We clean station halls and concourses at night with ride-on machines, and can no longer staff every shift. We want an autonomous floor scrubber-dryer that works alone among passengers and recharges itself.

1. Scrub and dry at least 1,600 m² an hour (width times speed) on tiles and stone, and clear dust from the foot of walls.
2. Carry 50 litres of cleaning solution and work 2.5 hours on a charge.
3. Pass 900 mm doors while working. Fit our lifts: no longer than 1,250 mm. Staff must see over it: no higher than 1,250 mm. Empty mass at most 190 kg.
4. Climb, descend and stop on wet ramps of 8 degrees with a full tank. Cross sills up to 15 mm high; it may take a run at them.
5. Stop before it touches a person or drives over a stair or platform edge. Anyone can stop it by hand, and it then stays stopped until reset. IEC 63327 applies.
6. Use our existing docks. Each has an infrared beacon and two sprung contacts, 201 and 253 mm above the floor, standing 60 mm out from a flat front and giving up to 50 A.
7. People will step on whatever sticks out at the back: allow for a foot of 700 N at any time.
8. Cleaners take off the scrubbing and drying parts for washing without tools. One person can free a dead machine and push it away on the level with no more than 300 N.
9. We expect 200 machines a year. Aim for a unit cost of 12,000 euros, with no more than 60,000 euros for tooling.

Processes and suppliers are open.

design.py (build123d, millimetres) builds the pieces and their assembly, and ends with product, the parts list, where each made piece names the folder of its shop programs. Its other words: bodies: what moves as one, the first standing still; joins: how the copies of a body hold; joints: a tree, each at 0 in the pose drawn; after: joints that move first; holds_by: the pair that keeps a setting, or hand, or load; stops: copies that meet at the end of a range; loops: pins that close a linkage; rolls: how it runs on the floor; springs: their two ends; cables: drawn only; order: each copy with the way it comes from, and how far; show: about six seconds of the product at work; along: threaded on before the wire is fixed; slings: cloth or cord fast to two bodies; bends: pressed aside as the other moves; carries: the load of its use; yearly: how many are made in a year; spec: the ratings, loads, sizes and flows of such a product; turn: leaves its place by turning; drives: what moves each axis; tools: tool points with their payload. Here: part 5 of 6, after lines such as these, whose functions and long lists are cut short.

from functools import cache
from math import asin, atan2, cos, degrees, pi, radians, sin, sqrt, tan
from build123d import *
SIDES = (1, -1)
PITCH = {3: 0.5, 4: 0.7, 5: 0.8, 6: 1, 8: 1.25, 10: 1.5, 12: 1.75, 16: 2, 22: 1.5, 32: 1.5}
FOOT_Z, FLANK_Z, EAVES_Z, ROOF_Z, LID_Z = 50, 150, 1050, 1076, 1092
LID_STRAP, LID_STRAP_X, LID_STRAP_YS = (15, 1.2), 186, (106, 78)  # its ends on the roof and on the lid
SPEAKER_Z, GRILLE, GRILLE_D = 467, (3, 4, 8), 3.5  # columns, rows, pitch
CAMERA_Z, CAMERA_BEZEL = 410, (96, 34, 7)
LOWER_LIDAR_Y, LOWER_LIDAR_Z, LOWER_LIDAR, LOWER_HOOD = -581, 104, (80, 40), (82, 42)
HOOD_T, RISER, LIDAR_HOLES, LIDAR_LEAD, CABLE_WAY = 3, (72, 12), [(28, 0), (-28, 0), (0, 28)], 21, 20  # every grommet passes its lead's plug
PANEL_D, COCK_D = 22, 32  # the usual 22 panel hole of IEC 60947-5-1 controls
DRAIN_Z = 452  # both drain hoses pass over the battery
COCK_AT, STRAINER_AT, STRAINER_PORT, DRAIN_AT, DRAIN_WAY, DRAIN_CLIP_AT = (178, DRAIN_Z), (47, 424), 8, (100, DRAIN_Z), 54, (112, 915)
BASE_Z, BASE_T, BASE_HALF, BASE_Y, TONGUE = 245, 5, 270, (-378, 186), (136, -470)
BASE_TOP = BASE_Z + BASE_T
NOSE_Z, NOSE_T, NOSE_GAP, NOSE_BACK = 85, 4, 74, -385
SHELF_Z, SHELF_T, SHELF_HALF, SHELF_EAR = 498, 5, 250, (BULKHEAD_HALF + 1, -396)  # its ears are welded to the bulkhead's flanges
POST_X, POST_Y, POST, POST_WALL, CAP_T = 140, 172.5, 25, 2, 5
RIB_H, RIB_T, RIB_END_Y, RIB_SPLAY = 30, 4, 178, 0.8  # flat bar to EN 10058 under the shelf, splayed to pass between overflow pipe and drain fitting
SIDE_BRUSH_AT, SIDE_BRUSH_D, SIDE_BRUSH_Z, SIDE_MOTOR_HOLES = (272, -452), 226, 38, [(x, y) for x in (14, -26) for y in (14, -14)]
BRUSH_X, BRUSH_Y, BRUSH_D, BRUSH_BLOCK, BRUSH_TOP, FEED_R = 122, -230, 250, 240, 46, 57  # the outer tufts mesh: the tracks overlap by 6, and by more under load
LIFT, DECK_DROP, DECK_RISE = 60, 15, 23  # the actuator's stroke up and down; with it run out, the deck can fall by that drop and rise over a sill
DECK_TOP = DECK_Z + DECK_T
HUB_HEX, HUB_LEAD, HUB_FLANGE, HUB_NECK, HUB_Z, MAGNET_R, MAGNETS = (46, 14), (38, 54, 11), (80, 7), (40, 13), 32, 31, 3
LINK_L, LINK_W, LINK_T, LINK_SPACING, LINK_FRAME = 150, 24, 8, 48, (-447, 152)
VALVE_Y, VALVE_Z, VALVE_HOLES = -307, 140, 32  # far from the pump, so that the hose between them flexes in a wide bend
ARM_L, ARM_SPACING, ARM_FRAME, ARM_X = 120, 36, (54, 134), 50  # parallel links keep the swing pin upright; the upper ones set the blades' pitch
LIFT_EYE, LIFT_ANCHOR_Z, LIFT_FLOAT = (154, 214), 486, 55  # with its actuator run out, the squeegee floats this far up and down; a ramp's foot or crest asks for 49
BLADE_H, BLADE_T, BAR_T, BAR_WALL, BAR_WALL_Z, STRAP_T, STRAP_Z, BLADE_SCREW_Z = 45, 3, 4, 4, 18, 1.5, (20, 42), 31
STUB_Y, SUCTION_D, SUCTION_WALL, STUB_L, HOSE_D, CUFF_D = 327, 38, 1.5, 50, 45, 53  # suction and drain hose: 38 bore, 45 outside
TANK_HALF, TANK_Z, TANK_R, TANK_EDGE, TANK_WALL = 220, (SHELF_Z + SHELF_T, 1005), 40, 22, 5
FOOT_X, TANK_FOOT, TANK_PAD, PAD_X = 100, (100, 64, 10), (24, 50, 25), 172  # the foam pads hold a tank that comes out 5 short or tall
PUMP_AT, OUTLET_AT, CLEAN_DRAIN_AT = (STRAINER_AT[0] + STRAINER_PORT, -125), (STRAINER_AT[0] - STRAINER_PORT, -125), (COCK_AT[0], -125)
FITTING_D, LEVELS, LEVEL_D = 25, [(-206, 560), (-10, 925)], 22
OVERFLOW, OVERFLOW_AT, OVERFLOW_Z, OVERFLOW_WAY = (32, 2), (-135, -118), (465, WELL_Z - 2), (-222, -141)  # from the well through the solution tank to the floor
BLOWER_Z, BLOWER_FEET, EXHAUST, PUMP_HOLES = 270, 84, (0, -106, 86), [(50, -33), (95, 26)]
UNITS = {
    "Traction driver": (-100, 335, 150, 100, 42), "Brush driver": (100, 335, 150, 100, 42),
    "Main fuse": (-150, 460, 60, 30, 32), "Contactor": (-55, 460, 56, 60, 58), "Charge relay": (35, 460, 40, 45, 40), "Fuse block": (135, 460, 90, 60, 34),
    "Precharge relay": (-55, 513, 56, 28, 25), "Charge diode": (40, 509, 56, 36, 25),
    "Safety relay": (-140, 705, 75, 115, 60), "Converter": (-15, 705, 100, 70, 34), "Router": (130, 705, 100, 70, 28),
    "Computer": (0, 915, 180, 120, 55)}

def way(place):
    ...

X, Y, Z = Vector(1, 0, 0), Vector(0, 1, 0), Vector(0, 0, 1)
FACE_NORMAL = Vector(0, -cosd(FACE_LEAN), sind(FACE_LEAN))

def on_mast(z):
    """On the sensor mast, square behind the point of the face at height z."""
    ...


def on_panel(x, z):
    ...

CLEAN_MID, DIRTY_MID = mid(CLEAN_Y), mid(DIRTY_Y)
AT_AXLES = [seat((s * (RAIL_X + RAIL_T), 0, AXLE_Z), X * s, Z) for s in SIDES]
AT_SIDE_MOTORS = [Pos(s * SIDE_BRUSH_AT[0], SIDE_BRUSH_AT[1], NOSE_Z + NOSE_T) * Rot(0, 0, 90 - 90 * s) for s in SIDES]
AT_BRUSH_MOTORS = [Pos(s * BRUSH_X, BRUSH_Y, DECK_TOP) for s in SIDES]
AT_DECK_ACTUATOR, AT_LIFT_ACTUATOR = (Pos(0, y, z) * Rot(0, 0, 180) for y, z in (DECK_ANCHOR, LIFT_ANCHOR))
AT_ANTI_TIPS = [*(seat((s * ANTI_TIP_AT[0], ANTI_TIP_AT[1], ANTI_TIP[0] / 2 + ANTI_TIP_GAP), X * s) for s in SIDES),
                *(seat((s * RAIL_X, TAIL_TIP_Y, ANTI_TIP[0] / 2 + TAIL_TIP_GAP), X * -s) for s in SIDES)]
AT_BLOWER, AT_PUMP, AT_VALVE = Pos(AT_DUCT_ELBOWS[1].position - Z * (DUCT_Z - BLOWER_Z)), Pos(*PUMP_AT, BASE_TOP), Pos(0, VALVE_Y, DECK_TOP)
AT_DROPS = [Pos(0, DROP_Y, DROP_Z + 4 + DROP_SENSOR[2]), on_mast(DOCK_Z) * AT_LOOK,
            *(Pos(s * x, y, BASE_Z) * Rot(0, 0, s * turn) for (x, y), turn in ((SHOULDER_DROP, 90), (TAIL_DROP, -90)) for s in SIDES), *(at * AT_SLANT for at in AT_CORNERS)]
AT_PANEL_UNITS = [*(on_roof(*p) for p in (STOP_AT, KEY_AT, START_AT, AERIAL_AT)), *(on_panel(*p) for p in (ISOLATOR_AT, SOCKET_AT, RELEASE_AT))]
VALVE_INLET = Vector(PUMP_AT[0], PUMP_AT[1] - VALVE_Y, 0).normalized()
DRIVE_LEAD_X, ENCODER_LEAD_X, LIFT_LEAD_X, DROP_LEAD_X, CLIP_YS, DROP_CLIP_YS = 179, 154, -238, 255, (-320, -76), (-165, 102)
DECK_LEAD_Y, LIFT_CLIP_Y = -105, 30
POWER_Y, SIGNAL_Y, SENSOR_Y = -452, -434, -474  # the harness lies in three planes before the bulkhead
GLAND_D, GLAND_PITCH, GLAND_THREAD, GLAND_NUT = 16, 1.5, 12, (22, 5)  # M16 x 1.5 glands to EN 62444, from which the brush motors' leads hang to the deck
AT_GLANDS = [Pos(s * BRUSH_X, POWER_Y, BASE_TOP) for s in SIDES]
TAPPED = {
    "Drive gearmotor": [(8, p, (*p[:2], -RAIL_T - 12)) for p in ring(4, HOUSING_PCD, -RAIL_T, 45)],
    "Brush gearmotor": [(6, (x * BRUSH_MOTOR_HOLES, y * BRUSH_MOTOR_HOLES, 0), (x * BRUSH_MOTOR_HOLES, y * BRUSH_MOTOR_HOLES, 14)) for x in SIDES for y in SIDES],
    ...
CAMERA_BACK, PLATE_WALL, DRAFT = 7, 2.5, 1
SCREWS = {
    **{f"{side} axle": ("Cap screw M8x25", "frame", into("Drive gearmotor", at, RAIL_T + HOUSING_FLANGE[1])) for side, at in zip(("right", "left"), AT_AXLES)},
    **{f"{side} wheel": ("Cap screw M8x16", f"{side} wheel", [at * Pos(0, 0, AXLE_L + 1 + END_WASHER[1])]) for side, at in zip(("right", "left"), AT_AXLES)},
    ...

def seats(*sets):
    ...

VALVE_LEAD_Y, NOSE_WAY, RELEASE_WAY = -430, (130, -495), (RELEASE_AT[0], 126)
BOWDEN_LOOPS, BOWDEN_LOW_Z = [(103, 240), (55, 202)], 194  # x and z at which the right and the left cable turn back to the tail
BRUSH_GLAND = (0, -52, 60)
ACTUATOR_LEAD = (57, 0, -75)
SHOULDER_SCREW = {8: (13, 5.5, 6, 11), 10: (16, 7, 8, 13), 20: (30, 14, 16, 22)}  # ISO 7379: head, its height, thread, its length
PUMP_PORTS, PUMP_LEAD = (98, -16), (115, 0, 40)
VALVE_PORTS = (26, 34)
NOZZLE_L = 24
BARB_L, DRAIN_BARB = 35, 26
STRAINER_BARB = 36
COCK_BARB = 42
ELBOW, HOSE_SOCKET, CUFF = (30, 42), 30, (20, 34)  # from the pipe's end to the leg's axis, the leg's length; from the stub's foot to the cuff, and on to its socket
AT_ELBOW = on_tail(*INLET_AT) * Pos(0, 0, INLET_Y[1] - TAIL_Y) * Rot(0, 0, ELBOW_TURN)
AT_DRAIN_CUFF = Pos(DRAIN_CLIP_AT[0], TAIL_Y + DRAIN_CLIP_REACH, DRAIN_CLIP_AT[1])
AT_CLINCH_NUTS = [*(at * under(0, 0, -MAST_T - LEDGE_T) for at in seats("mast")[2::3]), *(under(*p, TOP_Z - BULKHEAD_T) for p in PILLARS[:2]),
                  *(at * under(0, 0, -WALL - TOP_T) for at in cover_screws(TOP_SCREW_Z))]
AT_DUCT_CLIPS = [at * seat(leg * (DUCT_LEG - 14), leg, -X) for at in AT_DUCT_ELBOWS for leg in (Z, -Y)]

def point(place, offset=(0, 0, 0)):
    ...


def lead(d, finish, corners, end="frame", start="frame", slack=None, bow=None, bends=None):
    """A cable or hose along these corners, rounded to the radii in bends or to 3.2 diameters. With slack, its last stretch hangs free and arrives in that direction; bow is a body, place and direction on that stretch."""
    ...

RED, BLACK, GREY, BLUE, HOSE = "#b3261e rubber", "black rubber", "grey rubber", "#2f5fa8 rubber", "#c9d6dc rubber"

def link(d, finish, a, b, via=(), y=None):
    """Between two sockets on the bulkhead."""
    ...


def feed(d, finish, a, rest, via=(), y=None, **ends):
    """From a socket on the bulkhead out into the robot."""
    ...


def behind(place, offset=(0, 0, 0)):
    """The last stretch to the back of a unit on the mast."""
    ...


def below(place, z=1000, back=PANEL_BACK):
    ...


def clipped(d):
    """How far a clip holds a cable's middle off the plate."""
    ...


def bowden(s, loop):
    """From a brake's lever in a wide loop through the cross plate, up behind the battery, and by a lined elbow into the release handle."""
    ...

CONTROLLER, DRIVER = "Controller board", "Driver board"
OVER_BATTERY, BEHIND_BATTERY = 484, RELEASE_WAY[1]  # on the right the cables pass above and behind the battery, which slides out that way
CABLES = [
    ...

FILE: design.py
    feed(5, BLUE, ("Router", "lower lidar"), [(0, -505, 290), (0, -505, LOWER_LIDAR_Z + LIDAR_LEAD), (0, LOWER_LIDAR_Y + LOWER_LIDAR[0] / 2, LOWER_LIDAR_Z + LIDAR_LEAD)], via=[(168, 380)], y=SENSOR_Y),
    link(5, BLUE, ("Router", "computer"), ("Computer", "router"), [(144, 895)]),
    feed(3, BLACK, ("Router", "aerial"), below(AT_PANEL_UNITS[3]), via=[(168, 990), (-150, 990)]),
    feed(4, BLACK, ("Computer", "camera"), [(130, SENSOR_Y, 700), (130, SENSOR_Y, 405), *behind(on_mast(CAMERA_Z), (0, 0, CAMERA_BACK))], via=[(130, 935), (130, 780)]),
    feed(4, BLACK, ("Computer", "speaker"), [(-130, SENSOR_Y, 700), (-130, SENSOR_Y, 460), *behind(on_mast(SPEAKER_Z))], via=[(-130, 935), (-130, 780)]),
    feed(5, BLACK, ("Computer", "screen"), [(0, SIGNAL_Y, ROOF_Z - 24)]),
    *(cable for side, s, at in zip(("right", "left"), SIDES, AT_AXLES) for cable in (
        feed(8, BLACK, ("Traction driver", side), [*((s * DRIVE_LEAD_X, y, BASE_Z - clipped(8)) for y in (POWER_Y, -48)), (s * 86, 0, 205), point(at, (52, 0, -110))], via=[(DRIVE_LEAD_X, 299)] * (s > 0)),
        feed(5, GREY, ("Traction driver", f"{side} encoder"), [*((s * ENCODER_LEAD_X, y, BASE_Z - clipped(5)) for y in (SIGNAL_Y, -40)), (s * 18, 0, 234), point(at, (32, 0, -178))],
             via=[(ENCODER_LEAD_X, 299)] * (s > 0)),
        lead(3, BLACK, [point(at, (48, 0, -128)), point(at, (48, 0, -143.5)), point(at, (36, 0, -143.5))]))),
    *(bowden(s, loop) for s, loop in zip(SIDES, BOWDEN_LOOPS)),
    *(feed(8, BLACK, ("Brush driver", side), [point(gland, (0, 0, -GLAND_THREAD)), point(at, BRUSH_GLAND)], via=[(s * BRUSH_X, 299)], end="deck", slack=Y, bow=("deck", (s * BRUSH_X, -394, 148), (0, 2, -1)))
      for side, s, at, gland in zip(("right", "left"), SIDES, AT_BRUSH_MOTORS, AT_GLANDS)),
    *(feed(4, BLACK, (DRIVER, f"side {side}"), [(s * 146, SIDE_BRUSH_AT[1], 200), (s * 146, SIDE_BRUSH_AT[1], NOSE_Z + NOSE_T + 18), point(at, (-92, 0, 18))], via=[(s * 146, 500), (s * 146, 280)])
      for side, s, at in zip(("right", "left"), SIDES, AT_SIDE_MOTORS)),
    feed(4, BLACK, (DRIVER, "pump"), [(236, -400, OVER_BATTERY), (236, PUMP_AT[1], OVER_BATTERY), (236, PUMP_AT[1], 290), point(AT_PUMP, PUMP_LEAD)], via=[(-91, 505), (190, 505)]),
    feed(4, BLACK, (DRIVER, "valve"), [(0, VALVE_LEAD_Y, 400), (0, VALVE_LEAD_Y, 180), (0, -385, 140), point(AT_VALVE, (0, -15, 30))], via=[(0, 500)], y=VALVE_LEAD_Y, end="deck", slack=Y),
    feed(5, BLACK, (DRIVER, "deck"), [(-252, -400, 296), (-252, -170, 296), *((x, DECK_LEAD_Y, BASE_TOP + clipped(5)) for x in (-252, -160)), point(AT_DECK_ACTUATOR, ACTUATOR_LEAD)],
         via=[(-198, 617), (-198, 296)], end="deck actuator", slack=X),
    feed(5, BLACK, (DRIVER, "squeegee"), [*((LIFT_LEAD_X, y, SHELF_Z - clipped(5)) for y in (-420, LIFT_CLIP_Y + 20)), *((x, BEHIND_BATTERY, SHELF_Z - RIB_H - 9) for x in (LIFT_LEAD_X, -POST_X)),
                                          point(AT_LIFT_ACTUATOR, ACTUATOR_LEAD)],
         via=[(-91, 650), (-200, 650), (-200, SHELF_Z - clipped(5))], end="squeegee actuator", slack=X),
    # Solution: tank, shut-off valve and strainer, pump, solenoid valve, both brushes. Each hose is drawn from barb to barb, without its clips
    *(lead(13, HOSE, [end, (end.X, end.Y, STRAINER_AT[1]), point(on_panel(*STRAINER_AT), (s * STRAINER_PORT, 0, -STRAINER_BARB))])
      for s, end in zip(SIDES, (Vector(*OUTLET_AT, TANK_Z[0] - BARB_L), point(AT_PUMP, (0, 0, PUMP_PORTS[0]))))),
    lead(13, HOSE, [point(AT_PUMP, (0, 0, PUMP_PORTS[1])), point(AT_PUMP, (0, 0, PUMP_PORTS[1] - 3)), Vector(0, VALVE_Y, VALVE_Z) + VALVE_INLET * VALVE_PORTS[1]], end="deck", slack=-VALVE_INLET,
         bow=("deck", Vector(*PUMP_AT, VALVE_Z + 4) - VALVE_INLET * 50, -VALVE_INLET * 2 - Z)),
    *(lead(12, HOSE, [(s * VALVE_PORTS[0], VALVE_Y, VALVE_Z), *((s * (BRUSH_X - FEED_R), y, VALVE_Z) for y in (VALVE_Y, BRUSH_Y)), (s * (BRUSH_X - FEED_R), BRUSH_Y, DECK_TOP + NOZZLE_L)], "deck", "deck") for s in SIDES),
    # The solution tank's drain, the well's overflow, the recovery tank's drain hose, which is unclipped and lowered to a gully, and the suction hose.
    lead(29, HOSE, [(COCK_AT[0], CLEAN_DRAIN_AT[1] + FITTING_D / 2 + DRAIN_BARB, DRAIN_Z), point(on_panel(*COCK_AT), (0, 0, -COCK_BARB))]),
    lead(36, HOSE, [(*OVERFLOW_AT, OVERFLOW_Z[0]), (*OVERFLOW_AT, OVERFLOW_Z[0] - 40), (*OVERFLOW_WAY, BASE_TOP + 42), (*OVERFLOW_WAY, BASE_Z - 25)]),
    lead(HOSE_D, "#3a3a3c rubber", [*((DRAIN_AT[0], y, DRAIN_Z) for y in (DIRTY_MID + SUCTION_D / 2 + DRAIN_BARB, 334)), (DRAIN_AT[0], 334, 640), point(AT_DRAIN_CUFF, (0, 0, -66)), point(AT_DRAIN_CUFF)]),
    lead(HOSE_D, "#3a3a3c rubber", [*(point(AT_ELBOW, (0, -run, ELBOW[0])) for run in (ELBOW[1], ELBOW[1] + HOSE_SOCKET)), (0, STUB_Y, BLADE_H + sum(CUFF))], end="squeegee", slack=-Z,
         bow=("frame", (-160, 290, 550), -Z)),  # the bow gives the length that the squeegee's float and swing take
]

# ================================================================ pieces, bodies and order of assembly
STEEL, SS, FREE_SS, ALLOY, SHEET_ALLOY = "mild steel S235", "stainless steel 304", "stainless steel 303", "aluminium 6061-T6", "aluminium 5052-H32"
DRIVE = "brushless gear motor 24 V 250 W 3000 rpm, planetary gearbox 30:1, keyed hollow output, spring-applied brake, Hall sensors, encoder 1024 lines"
SIDE_MOTOR = "worm gear motor 24 V 30 W 120 rpm, 10 shaft with flat"
BRUSH_MOTOR = "right-angle gear motor 24 V 200 W, 15:1, 200 rpm, sealed bearings and shaft seal"
DECK_ACTUATOR, LIFT_ACTUATOR = (f"linear actuator 24 V 60 W 750 N, stroke {LIFT + drop}, self-locking to 2500 N, with end switches and potentiometer" for drop in (DECK_DROP, LIFT_FLOAT))
WHEEL = "drive wheel 200 x 50, polyurethane on aluminium, bore 20 with keyway"
CASTER = "swivel plate caster 100 x 32, 150 kg, holes 80 x 60"
BRUSH = "disc scrubbing brush 250 with flared outer tufts, hexagon drive and gimballed steel clutch ring"
HINGE = "torque hinge 1 N m"  # the pair just bears the lid's weight, so that the lid turns without bending and stays shut


def male(d, z0, z1, pitch=None):
    return {"male": True, "d": d, "pitch": pitch or PITCH[d], "from": [0, 0, z0], "to": [0, 0, z1]}


def female(d, start, end, pitch=None):
    return {"male": False, "d": d, "pitch": pitch or PITCH[d], "from": list(start), "to": list(end)}


def pivot_thread(d, length):
    _, _, thread, thread_l = SHOULDER_SCREW[d]
    return [male(thread, -length, -length - thread_l)]


def made(name, material, finish):
    return name, {"folder": name.lower().replace(" ", "_").replace("-", "_"), "material": material, "finish": finish}


def bought(name, what, finish, grams=None, threads=(), **more):
    threads = [*threads, *(female(*hole) for hole in TAPPED.get(name, ()))]
    return name, {"bought": what, "finish": finish, **({"grams": grams} if grams else {}), **({"threads": threads} if threads else {}), **more}


def each(piece, *numbers):
    return [f"{piece}-{n}" for n in numbers]


def nth(n, *pieces):
    return [f"{piece}-{n}" for piece in pieces]


def magnets(n):
    return each("Brush magnet", *range(MAGNETS * (n - 1) + 1, MAGNETS * n + 1))


def named(group):
    """The copies in one set of screws."""
    piece, _, places = SCREWS[group]
    before = sum(len(SCREWS[other][2]) for other in list(SCREWS)[:list(SCREWS).index(group)] if SCREWS[other][0] == piece)
    return each(piece, *range(before + 1, before + len(places) + 1))


def put(names, side=None, travel=400):
    step = {"put": [names] if isinstance(names, str) else names}
    return {**step, "from": [round(v, 4) for v in side], "travel": travel} if side is not None else step


def thread(names, *moves):
    """Comes in by several straight moves, given from its place outward."""
    return {"put": [names] if isinstance(names, str) else names, "path": [[round(v, 3) for v in m] for m in moves]}


def screw(*groups, travel=30):
    steps = []
    for group in groups:
        ways = {}
        for name, place in zip(named(group), SCREWS[group][2]):
            ways.setdefault(tuple(round(v, 4) for v in way(place)), []).append(name)
        steps += [put(names, side, travel) for side, names in ways.items()]
    return steps


def clinch(*numbers):
    return [put(f"Clinch nut-{k}", way(AT_CLINCH_NUTS[k - 1]), 10) for k in numbers]


def aside(name, first, *steps):
    return {"group": name, "steps": [put(first), *steps]}


def joined(how, piece, *others):
    return [[piece, other, how] for other in others]

def locked(group, *tapped):
    """Thread locker between a set of screws and the copies that they go into, in equal shares."""
    screws = named(group)
    return [[name, tapped[k * len(tapped) // len(screws)], "glue"] for k, name in enumerate(screws)]


def hinge(name, on, at, axis, **more):
    return {"name": name, "type": "hinge", "on": on, "moves": name, "at": list(at), "axis": list(axis), **more}


STUDS, STANDOFFS = each("Clinch stud", *range(1, len(seats("units")) + 1)), each("Board standoff", *range(1, len(seats("boards")) + 1))
HANDS = list(zip(("right", "left"), SIDES, (1, 2)))
LINKS = [(f"{side} {level} link", s, up) for side, s, _ in HANDS for level, up in (("lower", 0), ("upper", LINK_SPACING))]
ARMS = [(f"{side} {level} arm", s, up, f"{piece}-{n}") for level, up, piece in (("lower", 0, "Squeegee link"), ("upper", ARM_SPACING, "Pitch link")) for side, s, n in HANDS]
ANTI_TIPS = [f"{side} {end} anti-tip wheel" for end in ("front", "rear") for side, _, _ in HANDS]
BODIES = {
    "frame": ["Base plate-1"],
    **{f"{side} wheel": [*nth(n, "Wheel tyre", "Wheel centre", "Wheel shaft", "Drive output", "Wheel key", "Drive key", "Seal sleeve", "End washer"), *each("Bearing inner ring", 2 * n - 1, 2 * n)] for side, _, n in HANDS},
    "caster": ["Caster fork-1"], "caster wheel": ["Caster wheel-1"],
    **{f"{side} side brush": nth(n, "Side brush", "Side brush hub", "Side brush shaft") for side, _, n in HANDS},
    **{name: [f"Lift link-{k}", *each("Link bush", k, k + 4)] for k, (name, _, _) in enumerate(LINKS, 1)},
    "deck": ["Deck plate-1", "Solenoid valve-1", "Eye pin-1", "Pin clip-1", *(c for n in (1, 2) for c in nth(n, "Deck rim", "Splash skirt", "Skirt band", "Deck lug", "Lift lug", "Brush gearmotor", "Feed nozzle"))],
    **{f"{side} disc": [*nth(n, "Brush clutch ring", "Brush hub", "Brush gearmotor shaft", "Brush key"), f"End washer-{n + 2}", *magnets(n)] for side, _, n in HANDS},
    **{f"{side} brush": nth(n, "Disc brush", "Brush fringe") for side, _, n in HANDS},
    "deck actuator": ["Deck actuator-1"], "deck lift": ["Deck actuator rod-1"],
    "squeegee actuator": ["Squeegee actuator-1"], "squeegee lift": ["Squeegee actuator rod-1"],
    **{name: [link, *(each("Link bush", k, k + 2) if not up else ())] for k, (name, _, up, link) in enumerate(ARMS, 9)},
    "lift arm": ["Lift arm floor-1", *each("Lift arm side", 1, 2), *each("Lift arm cheek", 1, 2), "Eye pin-3", "Pin clip-3", "Washer M16-1"],
    "swing block": ["Swing block-1", "Stop pin-1", *each("Gimbal bush", 1, 2)],
    "squeegee": [*nth(1, "Squeegee plate", "Yoke", "Roll bar", "Rear wall", "Front wall", "Rear blade", "Front blade", "Rear strap", "Front strap", "Suction stub", "Hose cuff"),
                 *each("Gimbal bush", 3, 4), *(c for n in (1, 2) for c in nth(n, "Knob bolt", "Squeegee knob", "Spring lug", "Wheel bracket", "Washer M6"))],
    **{f"{side} {what.lower()}": [f"{what}-{n}"] for what in ("Support wheel", "Tip roller") for side, _, n in HANDS},
    **{name: [f"Anti-tip wheel-{n}"] for n, name in enumerate(ANTI_TIPS, 1)},
    "lid": ["Lid-1", "Hinge plate-2", *each("Hinge leaf", 1, 2)], "float": ["Float ball-1"],
}
for group, (_, body_name, _) in SCREWS.items():
    BODIES[body_name] += named(group)
BRUSH_WAY_Y = -210  # midway between anti-tip wheel and tyre, which stand 251 apart

ORDER = [
    # The chassis and the upright frame are welded in a jig, then coated.
    put("Base plate-1"), put(each("Wheel rail", 1, 2), -Z), put("Cross plate-1", -Z), put(each("Lift hanger", 1, 2), -Z), put(each("Front cheek", 1, 2), -Z),
    put("Caster bridge-1", -Z), put("Nose plate-1", -Z), put(each("Anti-tip leg", 1, 2), -Z), put(each("Actuator post", 1, 2), Z), put("Cross beam-1", Z),
    aside("bulkhead", "Bulkhead-1", *clinch(3, 4), put([*STUDS, *STANDOFFS], Y, 20)), put("@bulkhead", Z), put(each("Rear post", 1, 2), Z), put(each("Post cap", 1, 2), Z),
    *(put(f"Shelf rib-{n}", X * s) for _, s, n in HANDS), put("Tank shelf-1", Z, 700), put(each("Actuator lug", 1, 2), Y), put("Tail panel-1", Y), aside("ledge", "Lidar ledge-1", *clinch(1, 2)), put("@ledge", -Y),
    put(each("Post rivet nut", 1, 2), Y, 30),
    # Wheel units and caster
    *(step for side, s, n in HANDS for step in (
        thread(nth(n, "Drive gearmotor", "Drive brake", "Drive encoder", "Drive output"), X * (-s * 7), -Z * 200),
        aside(f"{side} shaft", f"Wheel shaft-{n}", put(nth(2 * n - 1, "Bearing inner ring", "Bearing outer ring"), X * -s, 80), put(nth(2 * n, "Bearing inner ring", "Bearing outer ring"), X * s, 80)),
        aside(f"{side} axle", f"Bearing housing-{n}", put(f"Lip seal-{n}", X * s, 30), put(f"@{side} shaft", X * -s, 120), put(f"Seal sleeve-{n}", X * s, 60), put(nth(n, "Wheel key", "Drive key"), Z, 80)),
        put(f"@{side} axle", X * s, 200), *screw(f"{side} axle"), put(nth(n, "Wheel centre", "Wheel tyre"), X * s, 150), put(f"End washer-{n}", X * s, 60), *screw(f"{side} wheel"))),
    put(nth(1, "Caster plate", "Caster fork", "Caster wheel"), -Z, 200), *screw("caster"),
    *(put(f"Anti-tip wheel-{n}", way(at), 60) for n, at in enumerate(AT_ANTI_TIPS, 1)), *screw("anti-tip", "anti-tip nuts", travel=40),
    # Side brush drives and both actuators
    *(put(nth(n, "Side brush gearmotor", "Side brush shaft"), Z, 100) for n in (1, 2)), *screw("side motors"), put(each("Side brush hub", 1, 2), -Z, 80), *screw("right side hub", "left side hub", travel=12),
    put(nth(1, "Deck actuator", "Deck actuator rod"), -Z), thread(nth(1, "Squeegee actuator", "Squeegee actuator rod"), -Y * 8, -Z * 500),
    put("Eye pin-2", X, 60), thread("Eye pin-4", X * 50, -Y * 30, -Z * 40, X * 300), put("Pin clip-2", Z, 30), put("Pin clip-4", -Y, 30),
    # Brush deck
    *(aside(f"{side} hub", f"Brush hub-{n}", put(magnets(n), -Z, 30)) for side, _, n in HANDS),
    aside("deck", "Deck plate-1", put(each("Deck rim", 1, 2), -Z, 80), put([*each("Deck lug", 1, 2), *each("Lift lug", 1, 2)], Z, 100),
          *(put(f"{piece}-{n}", X * s, 250) for piece in ("Splash skirt", "Skirt band") for _, s, n in HANDS), *screw("skirts", travel=12),
          put(each("Feed nozzle", 1, 2), Z, 30), put("Solenoid valve-1", Z, 150), *screw("valve"),
          *(put(nth(n, "Brush gearmotor", "Brush gearmotor shaft"), Z, 200) for n in (1, 2)), *screw("brush motors"), thread(each("Brush key", 1, 2), X * 10, -Z * 80),
          put("@right hub", -Z, 80), put("@left hub", -Z, 80), put(each("End washer", 3, 4), -Z, 60), *screw("right disc", "left disc")),
    put("@deck", -Z), thread("Eye pin-1", X * 45, Y * 30, -Z * 200), put("Pin clip-1", Z, 30),
    *(step for k, (name, s, _) in enumerate(LINKS, 1) for step in (aside(name, f"Lift link-{k}", put(each("Link bush", k, k + 4), X * -s, 20)), thread(f"@{name}", X * (s * 60), -Y * 350))),
    *screw("link frame", "link deck", "link frame nuts", travel=20), *(thread(name, way(at) * 7.2, -Y * 78, -Z * 250) for name, at in zip(named("link deck nuts"), seats("link deck nuts"))),
    # Squeegee arm
    aside("swing block", "Swing block-1", put("Gimbal bush-1", -Z, 20), put(["Gimbal bush-2", "Stop pin-1"], Z, 30)),
    aside("lift arm", "Lift arm floor-1", put([*each("Lift arm side", 1, 2), *each("Lift arm cheek", 1, 2)], Z, 60), put("@swing block", -Z, 150), *screw("swing", travel=90),
          put("Washer M16-1", Z, 130), *screw("swing nut", travel=130)),
    put("@lift arm", -Z, 200), put("Eye pin-3", X, 80), put("Pin clip-3", Z, 14),
    *(aside(name, link, put(each("Link bush", k, k + 2), X * -s, 20)) for k, (name, s, _, link) in enumerate(ARMS[:2], 9)),
    *(thread(link if up else f"@{name}", X * (s * 30), -Z * 250) for name, s, up, link in ARMS), *screw("arm frame", "lift arm", travel=24),
    *(thread(name, way(at) * 7.3, away) for group, away in (("arm frame nuts", -Z * 200), ("lift arm nuts", Y * 150)) for name, at in zip(named(group), seats(group))),
    aside("yoke", "Yoke-1", put(["Roll bar-1", *each("Spring lug", 1, 2)], Z, 70), put("Gimbal bush-3", -Y, 60), put("Gimbal bush-4", Y, 200)),
    put("@yoke", Y, 300), *screw("roll", travel=100), put(each("Centring spring", 1, 2), (Y + Z).normalized(), 30),
    # Blower, pump, battery
    *(aside(f"{end} elbow", f"Duct elbow-{n}", *(put(f"Hose clip-{k}", way(AT_DUCT_CLIPS[k - 1]), 30) for k in (2 * n - 1, 2 * n))) for n, end in enumerate(("rear", "front"), 1)),
    put(each("Rubber mount", 1, 2, 3), Z, 30), aside("blower", "Blower-1", put("Muffler-1", -Z, 60)), thread("@blower", Z * 20, -X * 400),
    *(thread(name, Z * 12, X * run) for name, run in zip(named("blower"), (350, -250, -250))),
    thread("@front elbow", Z * 24, -Y * 75, -Z * 26, -X * 300), *(thread(name, way(AT_DUCT_CLIPS[3]) * 25, -Z * 26, -X * 300) for name in ("Air duct-1", "@rear elbow")),
    thread("Pump-1", Z * 25, X * 350), *screw("pump"), put("Battery-1", X, 600), *screw("battery"),
    put([*each("Cable clip", 1, 2, 3, 4), *each("Small cable clip", 1, 2, 3, 4, 7, 8, 9, 10)], -Z, 12), thread("Small cable clip-5", Z * 5, -X * 200), put("Small cable clip-6", -X, 100),
    *screw("cable clips", travel=12), put(each("Cable gland", 1, 2), Z, 20), put(each("Gland nut", 1, 2), -Z, 12),
    # Tail panel, electrics and sensors
    put([*nth(1, "Isolator", "Charge socket", "Brake release", "Drain cock", "Strainer", "Hose bush"), *each("Rear sonar", 1, 2)], Y, 60),
    thread(each("Panel nut", 5, 6), -Y * 42, -X * 200), thread(["Panel nut-7", *each("Cock nut", 1, 2)], -Y * 42, X * 350),
    put(each("Drop sensor", 3, 4, 5, 6), -Z, 30), *screw("base sensors"),
    put([f"{name}-1" for name in UNITS], -Y, 100), *screw("units"), put(nth(1, CONTROLLER, DRIVER), -Y, 300), *screw("boards"),
    put(each("Long cable bush", 1, 2, 3, 4), Z, 20), aside("lower lidar", "Lower lidar hood-1", put("Long cable bush-6", Y, 20), put("Lower lidar-1", -Y, 120), put("Lidar riser-2", -Z, 30)),
    put("@lower lidar", -Y, 150), *screw("lower lidar"),
    aside("drop sensor", "Drop sensor holder-1", put("Drop sensor-1", -Z, 30), *screw("drop sensor")), put("@drop sensor", -Z, 100), *screw("drop holder"),
    *(aside(f"{side} corner", f"Corner sensor holder-{n}", put(f"Drop sensor-{n + 6}", -way(AT_DROPS[n + 5]), 30), *screw(f"{side} corner sensor")) for side, _, n in HANDS),
    put("@right corner", -Z, 100), put("@left corner", -Z, 100), *screw("corner holders"),
    aside("upper lidar", "Upper lidar hood-1", put("Long cable bush-5", Y, 20), put(["Upper lidar-1", *each("Hood post", 1, 2, 3, 4)], Z, 100), *screw("hood posts"),
          put("Hood roof-1", Z, 30), *screw("hood roof"), put("Lidar riser-1", -Z, 30)),
    put("@upper lidar", Z, 250), *screw("upper lidar"),
    aside("contacts", "Contact plate-1", put(each("Charging contact", 1, 2), FACE_NORMAL, 30), *screw("contacts"), put(each("Cable lug", 1, 2), -FACE_NORMAL, 50), *screw("lugs")),
    aside("window", "Window holder-1", put("Drop sensor-2", way(AT_DROPS[1]), 40), *screw("look-ahead sensor"), put("Dock receiver-1", -FACE_NORMAL, 40), put("Window pane-1", FACE_NORMAL, 20)),
    aside("mast", "Sensor mast-1", put(each("Cable bush", 1, 2, 3, 4), -FACE_NORMAL, 60), put([*each("Face sonar", 1, 2), *nth(1, "Speaker", "Camera bezel")], FACE_NORMAL, 50), put("Depth camera-1", FACE_NORMAL, 50),
          put("@contacts", FACE_NORMAL, 50), put("@window", FACE_NORMAL, 50), *screw("mast sensors", "camera", "contact plate", "window holder")),
    put("@mast", -Y, 200), *screw("mast"),
    # Tanks
    aside("solution tank", "Solution tank-1", put(["Tank outlet-1", "Drain fitting-1"], -Z, 30), put("Overflow pipe-1", Z, 600), put("Level switch-1", X, 90)), put("@solution tank", Z, 700),
    aside("float", "Float cage-1", put("Socket ring-1", -Z, 20), put("Float ball-1", -Z, 60), put("Float screen-1", -Z, 100), *screw("float screen")),
    aside("basket", "Debris basket-1", put("Socket ring-2", Y, 20)),
    aside("recovery tank", "Recovery tank-1", put("Standpipe-1", -Z, 580), put("Recovery drain fitting-1", -Z, 30), put("Inlet pipe-1", Y, 80), put("Level switch-2", X, 90), put(each("Lid rivet nut", 1, 2), Z, 30),
          thread("@float", Z * 19, X * 12, Z * 150), thread("@basket", -Y * 32, Z * 220)),
    put("@recovery tank", Z, 700), aside("top plate", "Top plate-1", *clinch(*range(5, 13)), put(each("Tank pad", *range(1, 9)), -Z, 20)), put("@top plate", Z, 120), put(each("Roof pillar", 1, 2, 3, 4), Z, 30),
    put(["Filler cap-1", "Lid gasket-1"], Z, 60), aside("tank lid", "Tank lid-1", put("Baffle-1", -Z, 30)), put("@tank lid", Z, 150), put(each("Lid knob", 1, 2), Z, 30),
    # The roof goes on while the bay under it is open, and its units are plugged from the front.
    aside("lid", "Lid-1", *(put(nth(n, "Hinge foot", "Hinge leaf"), Z, 40) for n in (1, 2)), put(["Hinge plate-2", *each("Lid strap", 1, 2)], -Z, 30), *screw("lid hinges", "lid straps", "lid strap nuts")),
    aside("roof", "Roof-1", put(nth(1, "Stop button", "Key switch", "Start button", "Aerial", "Touch screen", "Lamp board"), Z, 60), put(each("Panel nut", 1, 2, 3, 4), -Z, 60), *screw("screen", "lamp board", "lamp nuts"),
          put("Lamp lens-1", Z, 60), *screw("lamp lens"), put("@lid", Z, 60), put("Hinge plate-1", -Z, 40), *screw("roof hinges"),
          *(thread(name, X * (-s * LID_STRAP_X), Y * 150) for name, s in zip(named("roof strap nuts"), SIDES)), *screw("roof straps")),
    put("@roof", Z, 150), *screw("roof"), put(nth(1, "Filler seal", "Neck seal", "Overflow seal"), Z, 40),
    # Covers: the flank sonars are plugged through the open sides and the bumper from below; the rear and side covers carry no lead.
    aside("front cover", "Front cover-1", put("Flank sonar-1", X, 40), put("Left flank sonar-1", -X, 40)), put("@front cover", -Y), *screw("front cover"),
    put("Bumper rail-1", -Y, 100), *screw("bumper"), put("Bumper-1", -Y, 100),
    aside("rear cover", "Rear cover-1", put("Drain clip-1", Y, 30), *screw("drain clip", "drain clip nut")), put("@rear cover", Y, 250), *screw("rear cover"),
    aside("elbow", "Suction elbow-1", put("Hose clip-5", -Y, 30)), put("@elbow", Y, 60), put("Drain cuff-1", Z, 60), put("Push handle-1", Y, 100), *screw("push handle", travel=60),
    *(step for side, s, _ in HANDS for step in (put(f"{side.title()} cover-1", X * s, 200), *screw(f"{side} cover"))),
    # Brushes and squeegee. With the deck raised, a disc brush slides in over the floor from the side, between anti-tip wheel and tyre, and is lifted onto its magnets.
    put(each("Side brush", 1, 2), -Z, 100), *screw("right side brush", "left side brush"),
    *(thread(nth(n, "Disc brush", "Brush fringe", "Brush clutch ring"), -Z * LIFT, Vector(s * 150, BRUSH_WAY_Y - BRUSH_Y), X * (s * 300)) for _, s, n in HANDS),
    aside("squeegee", "Squeegee plate-1", put("Suction stub-1", Z, 60), put(each("Knob bolt", 1, 2), -Z, 40), put(nth(1, "Rear wall", "Front wall"), -Z, 60), put(each("Wheel bracket", 1, 2), Z, 60),
          put("Rear blade-1", -Z, 60), put("Front blade-1", -Y, 200), put("Rear strap-1", -Z, 60), put("Front strap-1", -Y, 200), *screw("rear blade", "front blade", travel=12),
          *(put(f"{piece}-{n}", X * s, 60) for piece in ("Washer M6", "Support wheel") for _, s, n in HANDS), *screw("support wheels", "support nuts", travel=40),
          put(each("Tip roller", 1, 2), Z, 40), *screw("tip rollers", "roller nuts", travel=40)),
    put("@squeegee", Y, 250), put([*each("Squeegee knob", 1, 2), "Hose cuff-1"], Z, 40),
]

product = {
    "name": "Autonomous floor scrubber-dryer",
    "yearly": 200,
    "pieces": dict([
        made("Front cover", "ABS", "white plastic"),
        made("Right cover", "ABS", "white plastic"),
        made("Left cover", "ABS", "white plastic"),
        made("Rear cover", "ABS", "white plastic"),
        made("Roof", "ABS", "white plastic"),
        made("Lid", "ABS", "white plastic"),
        made("Lamp lens", "resin", "#ffcf9a plastic"),
        made("Lamp board", "FR4", "white plastic"),
        made("Controller board", "FR4", "green plastic"),
        made("Driver board", "FR4", "green plastic"),
        made("Hinge plate", SS, "stainless steel"),
        made("Upper lidar hood", SHEET_ALLOY, "#55565a paint"),
        made("Hood roof", SHEET_ALLOY, "#55565a paint"),
        made("Lower lidar hood", SHEET_ALLOY, "white paint"),
        made("Lidar riser", ALLOY, "aluminium"),
        made("Camera bezel", "PA12", "black plastic"),
        made("Contact plate", "PC-ABS V0", "#d9d9d6 plastic"),
        made("Charging contact", "brass C360", "brass"),
        made("Drop sensor holder", "PA12", "#c8c8c8 plastic"),
        made("Corner sensor holder", "PA12", "black plastic"),
        made("Window holder", "PA12", "black plastic"),
        made("Window pane", "acrylic", "black plastic"),
        made("Base plate", STEEL, "dark grey paint"),
        made("Wheel rail", STEEL, "dark grey paint"),
        made("Cross plate", STEEL, "dark grey paint"),
        made("Cross beam", STEEL, "dark grey paint"),
        made("Front cheek", STEEL, "dark grey paint"),
        made("Caster bridge", STEEL, "dark grey paint"),
        made("Nose plate", STEEL, "dark grey paint"),
        made("Lift hanger", STEEL, "dark grey paint"),
        made("Anti-tip leg", STEEL, "dark grey paint"),
        made("Actuator post", STEEL, "dark grey paint"),
        made("Actuator lug", STEEL, "dark grey paint"),
        made("Bulkhead", STEEL, "dark grey paint"),
        made("Tank shelf", STEEL, "dark grey paint"),
        made("Shelf rib", STEEL, "dark grey paint"),
        made("Rear post", STEEL, "dark grey paint"),
        made("Post cap", STEEL, "dark grey paint"),
        made("Tail panel", STEEL, "dark grey paint"),
        made("Lidar ledge", STEEL, "dark grey paint"),
        made("Top plate", STEEL, "dark grey paint"),
        made("Sensor mast", STEEL, "dark grey paint"),
        made("Bearing housing", ALLOY, "aluminium"),
        made("Wheel shaft", "steel C45", "steel"),
        made("Seal sleeve", FREE_SS, "stainless steel"),
        made("End washer", SS, "stainless steel"),
        made("Side brush hub", ALLOY, "black anodised aluminium"),
        made("Deck plate", SS, "stainless steel"),
        made("Deck rim", SS, "stainless steel"),
        made("Splash skirt", "rubber NR", "black rubber"),
        made("Skirt band", SS, "black paint"),
        made("Deck lug", SS, "stainless steel"),
        made("Lift lug", SS, "stainless steel"),
        made("Lift link", SS, "stainless steel"),
        made("Brush hub", ALLOY, "aluminium"),
        made("Eye pin", FREE_SS, "stainless steel"),
        made("Lift arm side", SS, "stainless steel"),
        made("Lift arm cheek", SS, "stainless steel"),
        made("Squeegee link", SS, "stainless steel"),
        made("Lift arm floor", SS, "stainless steel"),
        made("Swing block", ALLOY, "aluminium"),
        made("Roll bar", SS, "stainless steel"),
        made("Yoke", SS, "stainless steel"),
        made("Spring lug", SS, "stainless steel"),
        made("Wheel bracket", SS, "stainless steel"),
        made("Centring spring", SS, "stainless steel"),
        made("Squeegee plate", SS, "stainless steel"),
        made("Rear wall", SS, "stainless steel"),
        made("Front wall", SS, "stainless steel"),
        made("Rear blade", "rubber NR", "#9a2f26 rubber"),
        made("Front blade", "rubber NR", "#9a2f26 rubber"),
        made("Rear strap", SS, "stainless steel"),
        made("Front strap", SS, "stainless steel"),
        made("Suction stub", SS, "stainless steel"),
        made("Solution tank", "HDPE", "#dfe8ee plastic"),
        made("Recovery tank", "HDPE", "#8d949b plastic"),
        made("Standpipe", "HDPE", "black plastic"),
        made("Air duct", "HDPE", "black plastic"),
        made("Inlet pipe", "HDPE", "black plastic"),
        made("Tank lid", SS, "stainless steel"),
        made("Baffle", SS, "stainless steel"),
        made("Overflow pipe", "HDPE", "black plastic"),
        made("Lid gasket", "foam", "black rubber"),
        made("Float cage", "PA12", "white plastic"),
        made("Float screen", "PA12", "white plastic"),
        made("Debris basket", "PA12", "yellow plastic"),
        bought("Drive gearmotor", DRIVE, "black paint", 3900),
        bought("Drive brake", DRIVE, "zinc steel", 650),
        bought("Drive encoder", DRIVE, "black plastic", 90),
        bought("Drive output", DRIVE, "steel", 240),
        bought("Bearing inner ring", "BEARING 6204", "steel"),
        bought("Bearing outer ring", "BEARING 6204", "steel"),
        bought("Lip seal", "shaft seal 25 x 40 x 7, NBR", "black rubber", 8, material="rubber NBR"),
        bought("Wheel key", "parallel key DIN 6885 A 6 x 6 x 22", "steel", 6),
        bought("Drive key", "parallel key DIN 6885 A 5 x 5 x 22", "steel", 4),
        bought("Brush key", "parallel key DIN 6885 A 6 x 6 x 20, stainless", "steel", 5),
        bought("Wheel centre", WHEEL, "aluminium", 960),
        bought("Wheel tyre", WHEEL, "dark grey rubber", 520, material="TPU"),
        bought("Caster plate", CASTER, "zinc steel", 400),
        bought("Caster fork", CASTER, "black paint", 420),
        bought("Caster wheel", CASTER, "black plastic", 330),
        bought("Side brush gearmotor", SIDE_MOTOR, "zinc steel", 420),
        bought("Side brush shaft", SIDE_MOTOR, "steel", 50),
        bought("Side brush", "side brush 226, nylon tufts in a PP disc", "#17130f plastic", 160, material="PA6"),
        bought("Brush gearmotor", BRUSH_MOTOR, "black paint", 4100),
        bought("Brush gearmotor shaft", BRUSH_MOTOR, "steel", 300),
        bought("Disc brush", BRUSH, "black plastic", 890, material="PP"),
        bought("Brush fringe", BRUSH, "black plastic", 12, material="PP", flexible=True),
        bought("Brush clutch ring", BRUSH, "zinc steel", 85, material="stainless steel 430"),
        bought("Brush magnet", "MAGNET 10x3", "nickel"),
        bought("Deck actuator", DECK_ACTUATOR, "aluminium", 850),
        bought("Deck actuator rod", DECK_ACTUATOR, "aluminium", 100),
        bought("Squeegee actuator", LIFT_ACTUATOR, "aluminium", 900),
        bought("Squeegee actuator rod", LIFT_ACTUATOR, "aluminium", 130),
        bought("Link bush", "flanged polymer bush 10 x 12 x 9", "#c9b458 plastic", 1, material="acetal (POM)"),
        bought("Pitch link", "turnbuckle link M6, 112 to 128 between two polymer-lined eyes of 10, with lock nuts, stainless", "stainless steel", 70, material=SS),
        bought("Gimbal bush", "flanged polymer bush 20 x 23 x 16.5", "#c9b458 plastic", 3, material="acetal (POM)"),
        bought("Stop pin", "ISO2338 10x22", "stainless steel"),
        bought("Pin clip", "DIN6799 6", "stainless steel"),
        bought("Support wheel", "polyurethane wheel 50 x 20, plain bore 8", "grey plastic", 45, material="PA6"),
        bought("Washer M6", "ISO7089 M6", "stainless steel"),
        bought("Washer M16", "ISO7089 M16", "stainless steel"),
        bought("Anti-tip wheel", "polyamide wheel 50 x 20, plain bore 10, 100 kg", "black plastic", 42, material="PA6"),
        bought("Tip roller", "bumper roller 50 x 16, plain bore 8", "dark grey plastic", 35, material="PA6"),
        bought("Knob bolt", "ISO4017 M8x30", "stainless steel", material=SS),
        bought("Squeegee knob", "star knob 40 with M8 insert", "black plastic", 25),
        bought("Lid knob", "star knob 32 with stainless stud M6 x 16", "black plastic", 15, threads=[male(6, 0, -16)]),
        bought("Lid rivet nut", "closed-end rivet nut M6, stainless", "stainless steel", 6, material=SS, set=True),
        bought("Blower", "brushless bypass suction blower 24 V 400 W, 12 kPa, with soft start", "zinc steel", 2400),
        bought("Muffler", "foam-lined exhaust muffler for a 40 outlet, with clamp", "black plastic", 140),
        bought("Duct elbow", "flexible EPDM elbow 90 degrees for pipe 40", "black rubber", 58, material="rubber EPDM"),
        bought("Hose clip", "worm-drive hose clip 40-60, stainless", "stainless steel", 18, material=SS),
        bought("Tank pad", f"self-adhesive pad of closed-cell EPDM foam, 50 x 24, {TANK_PAD[2]} thick when free", "black rubber", 4, material="foam"),
        bought("Socket ring", "ORING 40x3", "black rubber", material="rubber EPDM"),
        bought("Clinch nut", "CLINCH M5", "zinc steel"),
        bought("Rubber mount", "rubber mount 16 x 20, M5 male and female", "black plastic", 12, threads=[male(5, BASE_TOP - BLOWER_Z, BASE_TOP - BLOWER_Z - 6)]),
        bought("Pump", "diaphragm pump 24 V 20 W, 1.5 l/min, 10 barbs", "black plastic", 600),
        bought("Solenoid valve", "solenoid valve 24 V 6 W, normally closed, one inlet and two outlets of 10", "#2f5fa8 plastic", 220),
        bought("Feed nozzle", "hose barb 10 x M12, stainless", "stainless steel", 16, material=SS, threads=[male(12, 0, -8)]),
        bought("Tank outlet", "spin-weld hose barb 10", "white plastic", 10, material="HDPE"),
        bought("Strainer", "bowl strainer with shut-off tap, PP, M32 panel thread and two 10 barbs", "white plastic", 90, material="PP", threads=[male(COCK_D, 0, -14)]),
        bought("Drain fitting", "spin-weld elbow with hose barb 25", "white plastic", 22, material="HDPE"),
        bought("Recovery drain fitting", "spin-weld elbow with hose barb 38", "white plastic", 32, material="HDPE"),
        bought("Drain cock", "drain cock, PP, M32 panel thread and 25 barb", "dark grey plastic", 70, material="PP", threads=[male(COCK_D, 0, -14)]),
        bought("Hose bush", "push-in rubber grommet for a 54 hole in sheet of 2", "black rubber", material="TPE"),
        bought("Drain clip", "pipe clip for 50 to 53, PP", "black plastic", 10, material="PP"),
        bought("Drain cuff", "EPDM drain cuff with expanding plug, for hose 38 x 45", "#3a3a3c rubber", 80, material="rubber EPDM"),
        bought("Filler seal", "EPDM pipe grommet for 150 in a 166 hole", "black rubber", material="rubber EPDM"),
        bought("Neck seal", "EPDM edge seal with a lip for a gap of 8, vulcanised to a ring", "black rubber", material="rubber EPDM"),
        bought("Overflow seal", "EPDM pipe grommet for 32 in a 48 hole", "black rubber", material="rubber EPDM"),
        bought("Push handle", "angled bow handle 28, aluminium, 280 between two M8 holes", "black paint", 420, material=ALLOY),
        bought("Post rivet nut", "rivet nut M8, steel", "zinc steel", 7, material=STEEL, set=True),
        bought("Suction elbow", "EPDM hose elbow 40 with a screw-in socket for hose 38 x 45", "black rubber", 85, material="rubber EPDM"),
        bought("Hose cuff", "push-on EPDM cuff with a screw-in socket for hose 38 x 45", "#3a3a3c rubber", 55, material="rubber EPDM"),
        bought("Level switch", "float switch, side entry, with push-in EPDM grommet", "white plastic", 20, material="rubber EPDM"),
        bought("Filler cap", "vented push-in tank cap 110", "#2f5fa8 rubber", 90, material="TPE"),
        bought("Float ball", "hollow PP float ball 44", "orange plastic", 8, material="PP"),
        bought("Battery", "LiFePO4 battery 25.6 V 120 Ah with protection board, thermistors, CAN and a fused charge port, M8 terminals, IP65", "#27496d paint", 28000),
        bought("Traction driver", "dual brushless servo driver 24 V, 2 x 15 A (30 A peak), safe torque off, brake outputs with a separate feed, encoder inputs and outputs, CAN", "aluminium", 650),
        bought("Brush driver", "dual motor driver 24 V, 2 x 12 A (25 A peak), safe torque off, current sensing, CAN", "aluminium", 600),
        bought("Main fuse", "fuse holder 32 V with 100 A main fuse and 15 A branch fuse", "black plastic", 110),
        bought("Contactor", "DC contactor 100 A with mirror contact, coil 12 V 4 W", "black plastic", 350),
        bought("Charge relay", "power relay 70 A, coil 12 V 2 W", "black plastic", 70),
        bought("Precharge relay", "precharge relay 32 V with a 10 ohm resistor, coil 12 V 1 W", "black plastic", 60),
        bought("Charge diode", "ideal diode module 32 V 80 A with a 60 A fuse", "aluminium", 90),
        bought("Fuse block", "fuse block 32 V 100 A with minus bar; fuses 40, 30, 25 and 10 A", "black plastic", 180),
        bought("Safety relay", "configurable safety relay 12 V 6 W with manual and automatic restart, muting and speed monitoring of two encoders; sixteen two-channel inputs with safety edge and feedback loop, eight safety outputs",
               "yellow plastic", 480),
        bought("Converter", "DC-DC converter 24 V to 12 V 120 W", "aluminium", 300),
        bought("Router", "industrial 4G and WLAN router 12 V 6 W with powered Ethernet ports", "dark grey paint", 280),
        bought("Computer", "fanless navigation computer 12 V 35 W with inertial unit", "aluminium", 1300),
        bought("Board standoff", "STANDOFF M3x12", "zinc steel"),
        bought("Clinch stud", "STUD M4x12", "zinc steel"),
        bought("Cable clip", "rubber-lined P-clip 8", "black plastic", 4),
        bought("Small cable clip", "rubber-lined P-clip 5", "black plastic", 3),
        bought("Cable gland", "cable gland M16 x 1.5, nylon, long thread, grips 5 to 10", "black plastic", 7, threads=[male(GLAND_D, 0, -GLAND_THREAD, GLAND_PITCH)]),
        bought("Gland nut", "gland lock nut M16 x 1.5, nylon", "black plastic", 2, threads=[female(GLAND_D, (0, 0, 0), (0, 0, GLAND_NUT[1]), GLAND_PITCH)]),
        bought("Cable lug", "right-angle crimp lug 10 mm2, M5", "nickel", 5, material="copper"),
        bought("Lid strap", "polyester webbing strap 15 wide with an eyelet at each end", "black rubber", 12, material="fabric", flexible=True),
        bought("Roof pillar", "round standoff 16 x 50 with spanner flats, M5 male and female, aluminium", "aluminium", 26, material=ALLOY, threads=[male(5, 0, -8)]),
        bought("Upper lidar", "16-line lidar 12 V 9 W, 102 x 72", "#25262a plastic", 830),
        bought("Lower lidar", "single-line lidar 12 V 3 W, 80 x 40, with two switching outputs and four protective fields, picked by its inputs", "black plastic", 200),
        bought("Hood post", "round standoff 7 x 75, M4 at both ends", "aluminium", 7),
        bought("Cable bush", "push-in rubber grommet for a 20 hole in sheet of 2", "black rubber", material="TPE"),
        bought("Long cable bush", "push-in rubber grommet for a 20 hole in plate of 3 to 5", "black rubber", material="TPE"),
        bought("Face sonar", "twin ultrasonic sensor 5 V, RS-485", "black plastic", 25),
        bought("Speaker", "boxed speaker 8 ohm 3 W", "grey plastic", 45),
        bought("Depth camera", "stereo depth camera 90 x 25 x 25, USB 5 V 3 W", "black plastic", 72),
        bought("Dock receiver", "infrared docking receiver 5 V in a push-in rubber sleeve", "black rubber", 5, material="TPE"),
        bought("Drop sensor", "self-testing time-of-flight drop sensor 12 V 0.5 W, range 1 m, two switching outputs with a taught window, IP67", "black plastic", 15),
        bought("Flank sonar", "ultrasonic sensor 5 V, RS-485, in a push-in rubber pod, right", "#3a3a3c rubber", 22, material="TPE"),
        bought("Left flank sonar", "ultrasonic sensor 5 V, RS-485, in a push-in rubber pod, left", "#3a3a3c rubber", 22, material="TPE"),
        bought("Rear sonar", "ultrasonic sensor 5 V, RS-485, in a push-in rubber sleeve", "#3a3a3c rubber", 12, material="TPE"),
        bought("Bumper", "safety edge 18 x 18, clip-on EPDM switch profile, two channels", "black rubber", 100, material="rubber EPDM"),
        bought("Bumper rail", "aluminium rail of the safety edge, curved, with three fixing holes", "aluminium", 32, material=ALLOY),
        bought("Touch screen", "7 inch touch screen 12 V 5 W with gasket", "black plastic", 380),
        bought("Stop button", "emergency stop button, 40 head, two break contacts", "#6e1512 plastic", 60, threads=[male(PANEL_D, 0, -14)]),
        bought("Key switch", "key switch 24 V 3 A", "black plastic", 50, threads=[male(PANEL_D, 0, -14)]),
        bought("Start button", "push button 24 V 3 A with two contacts, start and reset", "#7a2a22 plastic", 25, threads=[male(PANEL_D, 0, -14)]),
        bought("Aerial", "4G and WLAN puck aerial", "white plastic", 60, threads=[male(PANEL_D, 0, -14)]),
        bought("Isolator", "battery isolator 32 V 100 A", "#b3261e plastic", 120, threads=[male(PANEL_D, 0, -14)]),
        bought("Charge socket", "charge socket 30 V 25 A with cap", "black plastic", 45, threads=[male(PANEL_D, 0, -14)]),
        bought("Brake release", "pull-and-twist handle for two Bowden cables, with a switch 24 V 1 A", "yellow plastic", 70, threads=[male(PANEL_D, 0, -14)]),
        bought("Panel nut", "panel nut M22 x 1.5", "black plastic", 3, threads=[female(PANEL_D, (0, 0, 0), (0, 0, 5))]),
        bought("Cock nut", "panel nut M32 x 1.5", "black plastic", 5, threads=[female(COCK_D, (0, 0, 0), (0, 0, 5))]),
        bought("Hinge foot", HINGE, "#d9d9d6 paint", 22),
        bought("Hinge leaf", HINGE, "#d9d9d6 paint", 16),
        bought("Cap screw M8x25", "ISO4762 M8x25", "stainless steel"),
        bought("Cap screw M8x16", "ISO4762 M8x16", "stainless steel"),
        bought("Cap screw M6x16", "ISO4762 M6x16", "stainless steel"),
        bought("Cap screw M5x10", "ISO4762 M5x10", "stainless steel"),
        bought("Cap screw M5x8", "ISO4762 M5x8", "stainless steel"),
        bought("Cap screw M4x25", "ISO4762 M4x25", "stainless steel"),
        bought("Cap screw M4x10", "ISO4762 M4x10", "stainless steel"),
        bought("Cap screw M4x8", "ISO4762 M4x8", "stainless steel"),
        bought("Cap screw M3x16", "ISO4762 M3x16", "stainless steel"),
        bought("Cap screw M3x12", "ISO4762 M3x12", "stainless steel"),
        bought("Cap screw M3x10", "ISO4762 M3x10", "stainless steel"),
        bought("Cap screw M3x6", "ISO4762 M3x6", "stainless steel"),
        bought("Button screw M5x8", "ISO7380 M5x8", "stainless steel"),
        bought("Button screw M4x10", "ISO7380 M4x10", "stainless steel"),
        bought("Bumper screw M4x12", "ISO7380 M4x12", "blackened steel"),
        bought("Button screw M5x6", "ISO7380 M5x6", "stainless steel"),
        bought("Cover screw M5x8", "flanged button screw ISO 7380-2 M5 x 8, stainless", "stainless steel", material=SS, threads=[male(5, 0, -8)]),
        bought("Cover screw M5x12", "flanged button screw ISO 7380-2 M5 x 12, stainless", "stainless steel", material=SS, threads=[male(5, 0, -12)]),
        bought("Nut M16", "ISO4032 M16", "stainless steel"),
        bought("Nut M8", "ISO4032 M8", "stainless steel"),
        bought("Nut M6", "ISO4032 M6", "stainless steel"),
        bought("Tapping screw 4.2x13", "TAPPING 4.2x13", "stainless steel"),
        bought("Tapping screw 2.9x13", "TAPPING 2.9x13", "stainless steel"),
        bought("Tapping screw 2.9x19", "TAPPING 2.9x19", "stainless steel"),
        bought("Set screw M5x8", "ISO4026 M5x8", "stainless steel"),
        bought("Lock nut M3", "ISO10511 M3", "stainless steel"),
        bought("Lock nut M4", "ISO10511 M4", "stainless steel"),
        bought("Lock nut M5", "ISO7040 M5", "stainless steel"),
        bought("Pivot screw 10x10", "shoulder screw ISO 7379 10 x 10, stainless", "stainless steel", material=SS, threads=pivot_thread(10, 10)),
        bought("Pivot screw 10x20", "shoulder screw ISO 7379 10 x 20, stainless", "stainless steel", material=SS, threads=pivot_thread(10, 20)),
        bought("Pivot screw 20x60", "shoulder screw ISO 7379 20 x 60, hardened stainless", "stainless steel", material="stainless steel 420", threads=pivot_thread(20, 60)),
        bought("Pivot screw 20x70", "shoulder screw ISO 7379 20 x 70, hardened stainless", "stainless steel", material="stainless steel 420", threads=pivot_thread(20, 70)),
        bought("Pivot screw 8x20", "shoulder screw ISO 7379 8 x 20, stainless", "stainless steel", material=SS, threads=pivot_thread(8, 20)),
        bought("Pivot screw 8x16", "shoulder screw ISO 7379 8 x 16, stainless", "stainless steel", material=SS, threads=pivot_thread(8, 16)),
    ]),
    "bodies": BODIES,
    "joins": [
        # MIG on the painted steel, TIG on the stainless, hot air and spin welds on the tanks
        *joined("weld", "Base plate-1", *each("Wheel rail", 1, 2), "Cross plate-1", *each("Lift hanger", 1, 2), *each("Front cheek", 1, 2), *each("Actuator post", 1, 2), "Bulkhead-1", *each("Rear post", 1, 2),
                *each("Anti-tip leg", 1, 2)),
        *joined("weld", "Tail panel-1", *each("Rear post", 1, 2)), *([*nth(n, "Rear post", "Post rivet nut"), "crimp"] for n in (1, 2)),
        *joined("weld", "Cross plate-1", *each("Wheel rail", 1, 2), *each("Lift hanger", 1, 2)), *joined("weld", "Cross beam-1", "Base plate-1", "Bulkhead-1"),
        *joined("weld", "Caster bridge-1", *each("Front cheek", 1, 2)), *joined("weld", "Nose plate-1", *each("Front cheek", 1, 2)),
        *joined("weld", "Tank shelf-1", "Bulkhead-1", *each("Rear post", 1, 2), *each("Actuator lug", 1, 2)), *joined("weld", "Bulkhead-1", "Lidar ledge-1"), *([*nth(n, "Rear post", "Post cap"), "weld"] for n in (1, 2)),
        *(join for n in (1, 2) for join in joined("weld", f"Shelf rib-{n}", "Tank shelf-1", "Bulkhead-1", f"Rear post-{n}")),
        *joined("weld", "Deck plate-1", *each("Deck rim", 1, 2), *each("Deck lug", 1, 2), *each("Lift lug", 1, 2)),
        *joined("weld", "Lift arm floor-1", *each("Lift arm side", 1, 2), *each("Lift arm cheek", 1, 2)), *joined("weld", "Yoke-1", "Roll bar-1", *each("Spring lug", 1, 2)),
        *joined("weld", "Squeegee plate-1", "Rear wall-1", "Front wall-1", "Suction stub-1", *each("Knob bolt", 1, 2), *each("Wheel bracket", 1, 2)),
        *joined("weld", "Solution tank-1", "Tank outlet-1", "Drain fitting-1", "Overflow pipe-1"), *joined("weld", "Recovery tank-1", "Standpipe-1", "Inlet pipe-1", "Recovery drain fitting-1"),
        *joined("weld", "Tank lid-1", "Baffle-1"),
        *(j for n in (1, 2) for j in (*joined("press", f"Wheel shaft-{n}", *each("Bearing inner ring", 2 * n - 1, 2 * n)), *joined("press", f"Bearing housing-{n}", f"Lip seal-{n}"),
                                      *joined("glue", f"Brush hub-{n}", *magnets(n)), *joined("magnet", f"Brush clutch ring-{n}", *magnets(n)),
                                      *joined("press", f"Squeegee link-{n}", *each("Link bush", n + 8, n + 10)))),
        *(j for k in (1, 2, 3, 4) for j in joined("press", f"Lift link-{k}", *each("Link bush", k, k + 4))),
        *joined("press", "Swing block-1", *each("Gimbal bush", 1, 2), "Stop pin-1"), *joined("press", "Roll bar-1", *each("Gimbal bush", 3, 4)),
        *joined("press", "Solution tank-1", "Level switch-1", "Filler cap-1"), *joined("press", "Recovery tank-1", "Level switch-2"), *joined("crimp", "Recovery tank-1", *each("Lid rivet nut", 1, 2)),
        *joined("press", "Front cover-1", "Flank sonar-1", "Left flank sonar-1"), *joined("press", "Tail panel-1", *each("Rear sonar", 1, 2), "Hose bush-1"),
        *(j for seal, neck in (("Filler seal", "Solution tank"), ("Neck seal", "Recovery tank"), ("Overflow seal", "Overflow pipe")) for j in joined("press", f"{seal}-1", "Roof-1", f"{neck}-1")),
        *joined("press", "Window holder-1", "Dock receiver-1"), *joined("glue", "Window holder-1", "Window pane-1"), *joined("snap", "Bumper-1", "Bumper rail-1"), *joined("clamp", "Drain clip-1", "Drain cuff-1"),
        *joined("press", "Duct elbow-1", "Standpipe-1", "Air duct-1"), *joined("press", "Duct elbow-2", "Blower-1", "Air duct-1"),
        *joined("press", "Inlet pipe-1", "Suction elbow-1"), *joined("press", "Suction stub-1", "Hose cuff-1"),
        *joined("press", "Socket ring-1", "Float cage-1", "Standpipe-1"), *joined("press", "Socket ring-2", "Debris basket-1", "Inlet pipe-1"),
        *([f"Clinch nut-{k}", wall, "press"] for k, wall in enumerate([*["Lidar ledge-1"] * 2, *["Bulkhead-1"] * 2, *["Top plate-1"] * 8], 1)), *joined("press", "Bulkhead-1", *STUDS, *STANDOFFS),
        *joined("clamp", "Duct elbow-1", *each("Hose clip", 1, 2)), *joined("clamp", "Duct elbow-2", *each("Hose clip", 3, 4)), *joined("clamp", "Suction elbow-1", "Hose clip-5"),
        *joined("clamp", "Muffler-1", "Blower-1"),
        *joined("press", "Sensor mast-1", *each("Cable bush", 1, 2, 3, 4)),
        *([f"Long cable bush-{k}", wall, "press"] for k, wall in enumerate([*["Base plate-1"] * 2, *["Nose plate-1"] * 2, "Upper lidar hood-1", "Lower lidar hood-1"], 1)),
        # Thread locker on the screws that turn or shake and have no nut; the same compound seals the sleeves to their shafts and beds the swing pivot in its socket
        *(j for side, _, n in HANDS for what, piece in (("axle", "Drive gearmotor"), ("wheel", "Wheel shaft"), ("disc", "Brush gearmotor shaft"), ("side hub", "Side brush hub"), ("side brush", "Side brush hub"))
          for j in locked(f"{side} {what}", f"{piece}-{n}")),
        *locked("brush motors", *each("Brush gearmotor", 1, 2)), *locked("side motors", *each("Side brush gearmotor", 1, 2)), *locked("blower", *each("Rubber mount", 1, 2, 3)),
        *locked("caster", "Caster bridge-1"), *locked("battery", "Base plate-1"), *locked("pump", "Base plate-1"), *locked("valve", "Deck plate-1"),
        *locked("swing", "Lift arm floor-1"), *locked("roll", "Swing block-1"), *([*nth(n, "Seal sleeve", "Wheel shaft"), "glue"] for n in (1, 2)),
        *joined("glue", "Top plate-1", *each("Tank pad", *range(1, 9))),
    ],
